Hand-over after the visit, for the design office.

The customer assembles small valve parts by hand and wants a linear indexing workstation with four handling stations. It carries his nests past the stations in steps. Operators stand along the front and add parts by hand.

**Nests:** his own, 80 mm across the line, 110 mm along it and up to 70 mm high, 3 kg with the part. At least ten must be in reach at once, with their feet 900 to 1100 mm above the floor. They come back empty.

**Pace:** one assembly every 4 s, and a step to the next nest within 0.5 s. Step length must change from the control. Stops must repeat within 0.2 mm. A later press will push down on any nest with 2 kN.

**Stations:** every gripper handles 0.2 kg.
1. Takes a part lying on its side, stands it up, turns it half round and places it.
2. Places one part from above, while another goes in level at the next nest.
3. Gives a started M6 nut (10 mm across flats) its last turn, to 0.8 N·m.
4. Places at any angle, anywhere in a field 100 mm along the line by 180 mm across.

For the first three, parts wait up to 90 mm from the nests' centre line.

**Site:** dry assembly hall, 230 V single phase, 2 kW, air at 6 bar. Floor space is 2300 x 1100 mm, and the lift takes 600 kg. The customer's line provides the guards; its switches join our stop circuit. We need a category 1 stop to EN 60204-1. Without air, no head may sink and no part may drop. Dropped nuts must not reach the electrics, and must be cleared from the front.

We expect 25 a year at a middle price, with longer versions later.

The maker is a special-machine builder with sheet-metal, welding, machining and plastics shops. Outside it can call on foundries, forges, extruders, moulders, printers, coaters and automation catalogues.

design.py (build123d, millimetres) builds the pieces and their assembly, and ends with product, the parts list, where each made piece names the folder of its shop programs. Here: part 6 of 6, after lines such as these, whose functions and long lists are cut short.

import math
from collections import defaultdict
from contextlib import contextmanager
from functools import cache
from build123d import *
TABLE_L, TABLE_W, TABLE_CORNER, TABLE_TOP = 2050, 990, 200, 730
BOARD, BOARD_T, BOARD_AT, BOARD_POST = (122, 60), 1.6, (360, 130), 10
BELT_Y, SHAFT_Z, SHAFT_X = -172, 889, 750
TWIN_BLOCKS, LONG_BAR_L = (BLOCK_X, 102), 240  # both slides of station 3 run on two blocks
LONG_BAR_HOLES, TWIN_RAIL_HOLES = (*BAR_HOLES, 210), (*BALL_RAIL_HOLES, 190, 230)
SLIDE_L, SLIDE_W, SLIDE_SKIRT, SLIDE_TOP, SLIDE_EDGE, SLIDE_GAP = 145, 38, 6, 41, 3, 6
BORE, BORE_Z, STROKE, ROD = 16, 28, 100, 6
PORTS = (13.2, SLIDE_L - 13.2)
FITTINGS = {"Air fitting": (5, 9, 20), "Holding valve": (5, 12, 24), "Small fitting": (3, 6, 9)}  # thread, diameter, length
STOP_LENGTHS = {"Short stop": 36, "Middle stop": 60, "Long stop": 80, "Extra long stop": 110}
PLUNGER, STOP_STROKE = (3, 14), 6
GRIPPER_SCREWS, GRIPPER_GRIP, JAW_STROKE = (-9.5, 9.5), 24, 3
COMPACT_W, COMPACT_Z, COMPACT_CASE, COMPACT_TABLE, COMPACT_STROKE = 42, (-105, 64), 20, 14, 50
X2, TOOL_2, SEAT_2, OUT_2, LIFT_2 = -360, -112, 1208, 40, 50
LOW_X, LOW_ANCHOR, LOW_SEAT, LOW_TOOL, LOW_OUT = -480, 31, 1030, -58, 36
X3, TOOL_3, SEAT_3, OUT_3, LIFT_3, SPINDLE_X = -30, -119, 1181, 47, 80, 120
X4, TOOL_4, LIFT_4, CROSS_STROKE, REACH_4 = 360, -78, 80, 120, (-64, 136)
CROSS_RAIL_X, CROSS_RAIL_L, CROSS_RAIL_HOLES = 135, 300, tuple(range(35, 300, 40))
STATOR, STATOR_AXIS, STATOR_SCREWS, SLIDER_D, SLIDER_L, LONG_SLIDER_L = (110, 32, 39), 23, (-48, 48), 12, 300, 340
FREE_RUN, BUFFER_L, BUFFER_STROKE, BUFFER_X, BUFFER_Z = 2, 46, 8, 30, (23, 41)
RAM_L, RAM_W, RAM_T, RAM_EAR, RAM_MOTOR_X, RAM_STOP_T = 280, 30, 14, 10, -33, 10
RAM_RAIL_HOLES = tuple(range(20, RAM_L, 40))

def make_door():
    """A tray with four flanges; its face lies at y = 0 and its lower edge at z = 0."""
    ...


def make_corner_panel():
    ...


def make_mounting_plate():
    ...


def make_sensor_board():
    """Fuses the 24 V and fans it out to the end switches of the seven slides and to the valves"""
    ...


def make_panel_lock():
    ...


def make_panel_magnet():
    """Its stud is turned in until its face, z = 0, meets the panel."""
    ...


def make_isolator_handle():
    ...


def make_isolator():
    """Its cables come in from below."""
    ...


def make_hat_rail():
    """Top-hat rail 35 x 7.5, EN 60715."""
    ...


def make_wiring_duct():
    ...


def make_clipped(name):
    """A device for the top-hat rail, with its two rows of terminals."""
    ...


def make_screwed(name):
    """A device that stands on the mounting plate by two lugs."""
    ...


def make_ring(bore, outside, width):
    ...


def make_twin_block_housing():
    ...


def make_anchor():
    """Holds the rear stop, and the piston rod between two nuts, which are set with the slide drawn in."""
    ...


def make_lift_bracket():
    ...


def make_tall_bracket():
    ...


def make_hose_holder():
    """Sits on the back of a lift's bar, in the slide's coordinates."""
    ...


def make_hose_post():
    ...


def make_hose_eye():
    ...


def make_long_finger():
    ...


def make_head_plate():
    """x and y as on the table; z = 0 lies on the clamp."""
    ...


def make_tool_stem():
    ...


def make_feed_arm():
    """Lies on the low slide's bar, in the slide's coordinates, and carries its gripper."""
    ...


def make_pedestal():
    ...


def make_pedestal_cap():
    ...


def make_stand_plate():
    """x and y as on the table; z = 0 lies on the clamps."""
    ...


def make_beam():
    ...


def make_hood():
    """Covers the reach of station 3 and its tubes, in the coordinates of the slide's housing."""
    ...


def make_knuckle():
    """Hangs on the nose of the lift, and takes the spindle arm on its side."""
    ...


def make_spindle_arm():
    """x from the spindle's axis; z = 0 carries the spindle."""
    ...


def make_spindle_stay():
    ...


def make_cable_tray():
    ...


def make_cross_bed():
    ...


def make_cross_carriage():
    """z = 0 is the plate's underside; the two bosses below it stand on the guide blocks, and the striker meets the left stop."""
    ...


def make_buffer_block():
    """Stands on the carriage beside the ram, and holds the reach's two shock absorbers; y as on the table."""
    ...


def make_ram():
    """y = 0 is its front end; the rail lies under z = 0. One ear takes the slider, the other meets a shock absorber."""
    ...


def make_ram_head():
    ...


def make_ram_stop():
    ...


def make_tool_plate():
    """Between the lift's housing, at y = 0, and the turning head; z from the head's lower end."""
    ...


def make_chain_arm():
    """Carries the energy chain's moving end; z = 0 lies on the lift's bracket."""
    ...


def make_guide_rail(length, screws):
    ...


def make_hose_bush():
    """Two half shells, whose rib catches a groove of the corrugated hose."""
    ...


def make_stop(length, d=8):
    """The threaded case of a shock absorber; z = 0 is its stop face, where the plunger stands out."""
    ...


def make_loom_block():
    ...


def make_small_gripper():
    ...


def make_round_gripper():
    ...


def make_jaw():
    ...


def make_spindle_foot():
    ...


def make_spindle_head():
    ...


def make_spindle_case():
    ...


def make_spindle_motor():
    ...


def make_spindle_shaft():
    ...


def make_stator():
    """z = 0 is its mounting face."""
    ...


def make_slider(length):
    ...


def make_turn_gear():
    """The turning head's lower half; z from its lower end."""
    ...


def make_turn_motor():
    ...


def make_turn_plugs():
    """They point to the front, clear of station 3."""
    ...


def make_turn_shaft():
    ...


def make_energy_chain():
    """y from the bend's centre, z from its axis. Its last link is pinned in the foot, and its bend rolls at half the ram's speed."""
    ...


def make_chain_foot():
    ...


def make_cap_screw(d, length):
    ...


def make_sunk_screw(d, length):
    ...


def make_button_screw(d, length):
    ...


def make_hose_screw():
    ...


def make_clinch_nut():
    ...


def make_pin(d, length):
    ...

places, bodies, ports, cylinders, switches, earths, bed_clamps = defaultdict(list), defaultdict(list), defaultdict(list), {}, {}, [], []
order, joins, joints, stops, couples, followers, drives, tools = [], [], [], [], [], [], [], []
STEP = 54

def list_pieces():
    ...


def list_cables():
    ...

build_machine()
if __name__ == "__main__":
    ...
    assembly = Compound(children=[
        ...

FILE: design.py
        *[at * make_twin_block_housing() for at in places["Twin block housing"]],  # Twin block housing
        *[at * make_guide_rail(LONG_BAR_L, TWIN_RAIL_HOLES) for at in places["Twin block rail"]],  # Twin block rail
        *[at * make_anchor() for at in places["Anchor"]],  # Anchor
        *[at * make_stop(STOP_LENGTHS["Short stop"]) for at in places["Short stop"]],  # Short stop
        *[at * make_pin(*PLUNGER) for at in places["Short stop plunger"]],  # Short stop plunger
        *[at * make_head_plate() for at in places["Head plate"]],  # Head plate
        *[at * make_hose_post() for at in places["Hose post"]],  # Hose post
        *[at * make_hose_screw() for at in places["Hose screw"]],  # Hose screw
        *[at * make_hose_bush() for at in places["Hose bush"]],  # Hose bush
        *[at * make_lift_bracket() for at in places["Lift bracket"]],  # Lift bracket
        *[at * make_stop(STOP_LENGTHS["Extra long stop"]) for at in places["Extra long stop"]],  # Extra long stop
        *[at * make_pin(*PLUNGER) for at in places["Extra long stop plunger"]],  # Extra long stop plunger
        *[at * make_hose_holder() for at in places["Hose holder"]],  # Hose holder
        *[at * make_tool_stem() for at in places["Tool stem"]],  # Tool stem
        *[at * make_jaw() for at in places["Small jaw"]],  # Small jaw
        *[at * make_small_gripper() for at in places["Small gripper"]],  # Small gripper
        *[at * make_pedestal() for at in places["Pedestal"]],  # Pedestal
        *[at * make_pedestal_cap() for at in places["Pedestal cap"]],  # Pedestal cap
        *[at * make_feed_arm() for at in places["Feed arm"]],  # Feed arm
        *[at * make_loom_block() for at in places["Loom block"]],  # Loom block
        *[at * make_small_gripper() for at in places["Feed gripper"]],  # Feed gripper
        *[at * make_beam() for at in places["Beam"]],  # Beam
        *[at * make_stand_plate() for at in places["Stand plate"]],  # Stand plate
        *[at * make_hood() for at in places["Hood"]],  # Hood
        *[at * make_tall_bracket() for at in places["Tall bracket"]],  # Tall bracket
        *[at * make_hose_eye() for at in places["Hose eye"]],  # Hose eye
        *[at * make_knuckle() for at in places["Knuckle"]],  # Knuckle
        *[at * make_spindle_arm() for at in places["Spindle arm"]],  # Spindle arm
        *[at * make_spindle_motor() for at in places["Spindle motor"]],  # Spindle motor
        *[at * make_spindle_case() for at in places["Spindle case"]],  # Spindle case
        *[at * make_spindle_head() for at in places["Spindle head"]],  # Spindle head
        *[at * make_spindle_foot() for at in places["Spindle foot"]],  # Spindle foot
        *[at * make_spindle_shaft() for at in places["Spindle shaft"]],  # Spindle shaft
        *[at * make_spindle_stay() for at in places["Spindle stay"]],  # Spindle stay
        *[at * make_jaw() for at in places["Round jaw"]],  # Round jaw
        *[at * make_round_gripper() for at in places["Spindle gripper"]],  # Spindle gripper
        *[at * make_long_finger() for at in places["Long finger"]],  # Long finger
        *[at * make_cable_tray() for at in places["Cable tray"]],  # Cable tray
        *[at * make_cross_bed() for at in places["Cross bed"]],  # Cross bed
        *[at * make_stop(BUFFER_L, 10) for at in places["Buffer"]],  # Buffer
        *[at * make_pin(*PLUNGER) for at in places["Buffer plunger"]],  # Buffer plunger
        *[at * make_buffer_block() for at in places["Buffer block"]],  # Buffer block
        *[at * make_stator() for at in places["Stator"]],  # Stator
        *[at * make_slider(SLIDER_L) for at in places["Slider"]],  # Slider
        *[at * make_slider(LONG_SLIDER_L) for at in places["Long slider"]],  # Long slider
        *[at * make_cross_carriage() for at in places["Cross carriage"]],  # Cross carriage
        *[at * make_chain_foot() for at in places["Chain foot"]],  # Chain foot
        *[at * make_ram() for at in places["Ram"]],  # Ram
        *[at * make_guide_rail(RAM_L, RAM_RAIL_HOLES) for at in places["Long guide rail"]],  # Long guide rail
        *[at * make_guide_rail(CROSS_RAIL_L, CROSS_RAIL_HOLES) for at in places["Cross guide rail"]],  # Cross guide rail
        *[at * make_ram_stop() for at in places["Ram stop"]],  # Ram stop
        *[at * make_ram_head() for at in places["Ram head"]],  # Ram head
        *[at * make_lift_bracket() for at in places["Ram bracket"]],  # Ram bracket
        *[at * make_chain_arm() for at in places["Chain arm"]],  # Chain arm
        *[at * make_clinch_nut() for at in places["Clinch nut"]],  # Clinch nut
        *[at * make_energy_chain() for at in places["Energy chain"]],  # Energy chain
        *[at * make_tool_plate() for at in places["Tool plate"]],  # Tool plate
        *[at * make_turn_motor() for at in places["Turning motor"]],  # Turning motor
        *[at * make_turn_gear() for at in places["Turning gear"]],  # Turning gear
        *[at * make_turn_plugs() for at in places["Turning plugs"]],  # Turning plugs
        *[at * make_turn_shaft() for at in places["Turning shaft"]],  # Turning shaft
        *[at * make_round_gripper() for at in places["Round gripper"]],  # Round gripper
        *[at * make_mounting_plate() for at in places["Mounting plate"]],  # Mounting plate
        *[at * make_ring(3, 4.2, BOARD_POST) for at in places["Board post"]],  # Board post
        *[at * make_hat_rail() for at in places["Hat rail"]],  # Hat rail
        *[at * make_wiring_duct() for at in places["Wiring duct"]],  # Wiring duct
        *[at * make_clipped("Circuit breaker") for at in places["Circuit breaker"]],  # Circuit breaker
        *[at * make_clipped("Contactor") for at in places["Contactor"]],  # Contactor
        *[at * make_clipped("Safety relay") for at in places["Safety relay"]],  # Safety relay
        *[at * make_clipped("Control supply") for at in places["Control supply"]],  # Control supply
        *[at * make_clipped("Drive supply") for at in places["Drive supply"]],  # Drive supply
        *[at * make_clipped("Terminal strip") for at in places["Terminal strip"]],  # Terminal strip
        *[at * make_clipped("PLC") for at in places["PLC"]],  # PLC
        *[at * make_clipped("Axis drive") for at in places["Axis drive"]],  # Axis drive
        *[at * make_clipped("Branch fuses") for at in places["Branch fuses"]],  # Branch fuses
        *[at * make_clipped("Brake chopper") for at in places["Brake chopper"]],  # Brake chopper
        *[at * make_screwed("Mains filter") for at in places["Mains filter"]],  # Mains filter
        *[at * make_screwed("Servo controller") for at in places["Servo controller"]],  # Servo controller
        *[at * make_screwed("Braking resistor") for at in places["Braking resistor"]],  # Braking resistor
        *[at * make_screwed("Valve terminal") for at in places["Valve terminal"]],  # Valve terminal
        *[at * make_screwed("Air service unit") for at in places["Air service unit"]],  # Air service unit
        *[at * make_screwed("Earth bar") for at in places["Earth bar"]],  # Earth bar
        *[at * make_sensor_board() for at in places["Sensor board"]],  # Sensor board
        *[at * make_corner_panel() for at in places["Corner panel"]],  # Corner panel
        *[at * make_panel_lock() for at in places["Panel lock"]],  # Panel lock
        *[at * make_panel_magnet() for at in places["Panel magnet"]],  # Panel magnet
        *[at * make_door() for at in places["Door"]],  # Door
        *[at * make_door() for at in places["End panel"]],  # End panel
        *[at * make_isolator_handle() for at in places["Isolator handle"]],  # Isolator handle
        *[at * make_isolator() for at in places["Isolator"]],  # Isolator
        *[at * make_button_screw(3, 6) for at in places["Button screw M3x6"]],  # Button screw M3x6
        *[at * make_button_screw(4, 10) for at in places["Button screw M4x10"]],  # Button screw M4x10
        *[at * make_button_screw(4, 10) for at in places["Button screw M4x10, thread lock"]],  # Button screw M4x10, thread lock
        *[at * make_button_screw(5, 12) for at in places["Button screw M5x12"]],  # Button screw M5x12
        *[at * make_button_screw(5, 16) for at in places["Button screw M5x16"]],  # Button screw M5x16
        *[at * make_button_screw(6, 16) for at in places["Button screw M6x16"]],  # Button screw M6x16
        *[at * make_cap_screw(3, 8) for at in places["Cap screw M3x8, thread lock"]],  # Cap screw M3x8, thread lock
        *[at * make_cap_screw(3, 12) for at in places["Cap screw M3x12, thread lock"]],  # Cap screw M3x12, thread lock
        *[at * make_cap_screw(3, 25) for at in places["Cap screw M3x25, thread lock"]],  # Cap screw M3x25, thread lock
        *[at * make_cap_screw(3, 30) for at in places["Cap screw M3x30, thread lock"]],  # Cap screw M3x30, thread lock
        *[at * make_cap_screw(4, 8) for at in places["Cap screw M4x8, thread lock"]],  # Cap screw M4x8, thread lock
        *[at * make_cap_screw(4, 16) for at in places["Cap screw M4x16, thread lock"]],  # Cap screw M4x16, thread lock
        *[at * make_cap_screw(4, 20) for at in places["Cap screw M4x20, thread lock"]],  # Cap screw M4x20, thread lock
        *[at * make_cap_screw(4, 35) for at in places["Cap screw M4x35, thread lock"]],  # Cap screw M4x35, thread lock
        *[at * make_cap_screw(4, 45) for at in places["Cap screw M4x45, thread lock"]],  # Cap screw M4x45, thread lock
        *[at * make_cap_screw(5, 12) for at in places["Cap screw M5x12, thread lock"]],  # Cap screw M5x12, thread lock
        *[at * make_cap_screw(5, 16) for at in places["Cap screw M5x16, thread lock"]],  # Cap screw M5x16, thread lock
        *[at * make_cap_screw(5, 20) for at in places["Cap screw M5x20, thread lock"]],  # Cap screw M5x20, thread lock
        *[at * make_cap_screw(5, 55) for at in places["Cap screw M5x55, thread lock"]],  # Cap screw M5x55, thread lock
        *[at * make_cap_screw(6, 20) for at in places["Cap screw M6x20, thread lock"]],  # Cap screw M6x20, thread lock
        *[at * make_cap_screw(6, 25) for at in places["Cap screw M6x25, thread lock"]],  # Cap screw M6x25, thread lock
        *[at * make_cap_screw(6, 40) for at in places["Cap screw M6x40, thread lock"]],  # Cap screw M6x40, thread lock
        *[at * make_cap_screw(8, 30) for at in places["Cap screw M8x30, thread lock"]],  # Cap screw M8x30, thread lock
        *[at * make_cap_screw(8, 40) for at in places["Cap screw M8x40, thread lock"]],  # Cap screw M8x40, thread lock
        *[at * make_cap_screw(8, 45) for at in places["Cap screw M8x45, thread lock"]],  # Cap screw M8x45, thread lock
        *[at * make_cap_screw(8, 50) for at in places["Cap screw M8x50, thread lock"]],  # Cap screw M8x50, thread lock
        *[at * make_cap_screw(8, 170) for at in places["Cap screw M8x170, thread lock"]],  # Cap screw M8x170, thread lock
        *[at * make_cap_screw(10, 50) for at in places["Cap screw M10x50, thread lock"]],  # Cap screw M10x50, thread lock
        *[at * make_cap_screw(12, 25) for at in places["Cap screw M12x25, thread lock"]],  # Cap screw M12x25, thread lock
        *[at * make_sunk_screw(3, 10) for at in places["Countersunk screw M3x10, thread lock"]],  # Countersunk screw M3x10, thread lock
        *[at * make_sunk_screw(4, 16) for at in places["Countersunk screw M4x16, thread lock"]],  # Countersunk screw M4x16, thread lock
        *[at * make_sunk_screw(5, 12) for at in places["Countersunk screw M5x12, thread lock"]],  # Countersunk screw M5x12, thread lock
        *[at * make_sunk_screw(5, 16) for at in places["Countersunk screw M5x16, thread lock"]],  # Countersunk screw M5x16, thread lock
        *[at * make_sunk_screw(5, 45) for at in places["Countersunk screw M5x45, thread lock"]],  # Countersunk screw M5x45, thread lock
    ])
    product = {
        "name": "Linear transfer workstation with four handling robots",
        "yearly": 25,
        "pieces": list_pieces(), "bodies": dict(bodies), "joins": joins, "joints": joints, "stops": stops, "couples": couples, "followers": followers,
        "drives": drives, "tools": tools, "cables": list_cables(), "order": order,
        "show": [
            {"move": {"lift 2": -LIFT_2, "lift 3": -LIFT_3, "lift 4": LIFT_4}, "seconds": 0.5},
            {"move": {"swivel 1": 90, "cross 4": -CROSS_STROKE, "transfer": -STEP}, "seconds": 0.6},
            {"move": {"transfer": 0, "swivel 1": 0, "cross 4": 0, "grip 1": JAW_STROKE, "grip 2": JAW_STROKE, "grip 3": JAW_STROKE, "grip 4": JAW_STROKE,
                      "feed grip": JAW_STROKE}, "seconds": 0.8},
            {"move": {"reach 2": TOOL_2 - BELT_Y, "reach 3": TOOL_3 - BELT_Y, "reach 4": TOOL_4 - BELT_Y, "feed": STROKE - LOW_OUT, "turn 1": 180, "turn 4": 90}, "seconds": 0.8},
            {"move": {"lift 1": COMPACT_STROKE, "lift 2": 0, "lift 3": 0, "lift 4": 0, "spindle": 360}, "seconds": 0.9},
            {"move": {"grip 1": 0, "grip 2": 0, "grip 3": 0, "grip 4": 0, "feed grip": 0}, "seconds": 0.3},
            {"move": {"lift 1": 0, "lift 2": -LIFT_2, "lift 3": -LIFT_3, "lift 4": LIFT_4, "feed": -LOW_OUT, "spindle": 0}, "seconds": 0.7},
            {"move": {"transfer": STEP, "reach 1": STROKE, "reach 2": -OUT_2, "reach 3": -OUT_3, "reach 4": REACH_4[0], "turn 1": 0, "turn 4": 0}, "seconds": 1},
            {"move": {"transfer": 0, "reach 1": 0, "reach 2": 0, "reach 3": 0, "reach 4": 0, "feed": 0}, "seconds": 0.6},
            {"move": {"lift 2": 0, "lift 3": 0, "lift 4": 0}, "seconds": 0.4},
        ],
        "spec": {"grams": 540000,
                 "size": [TABLE_L, TABLE_W, None], "volts": 230, "watts": 2000,
                 "flows": [{"of": "air", "bar": 6, "in": cylinders["reach 2"].point(x, 1 - SLIDE_W / 2 - FITTINGS["Air fitting"][2], BORE_Z),
                            "out": cylinders["reach 2"].point(x, -BORE / 3, BORE_Z), "bore": 1.5} for x in PORTS]},
    }
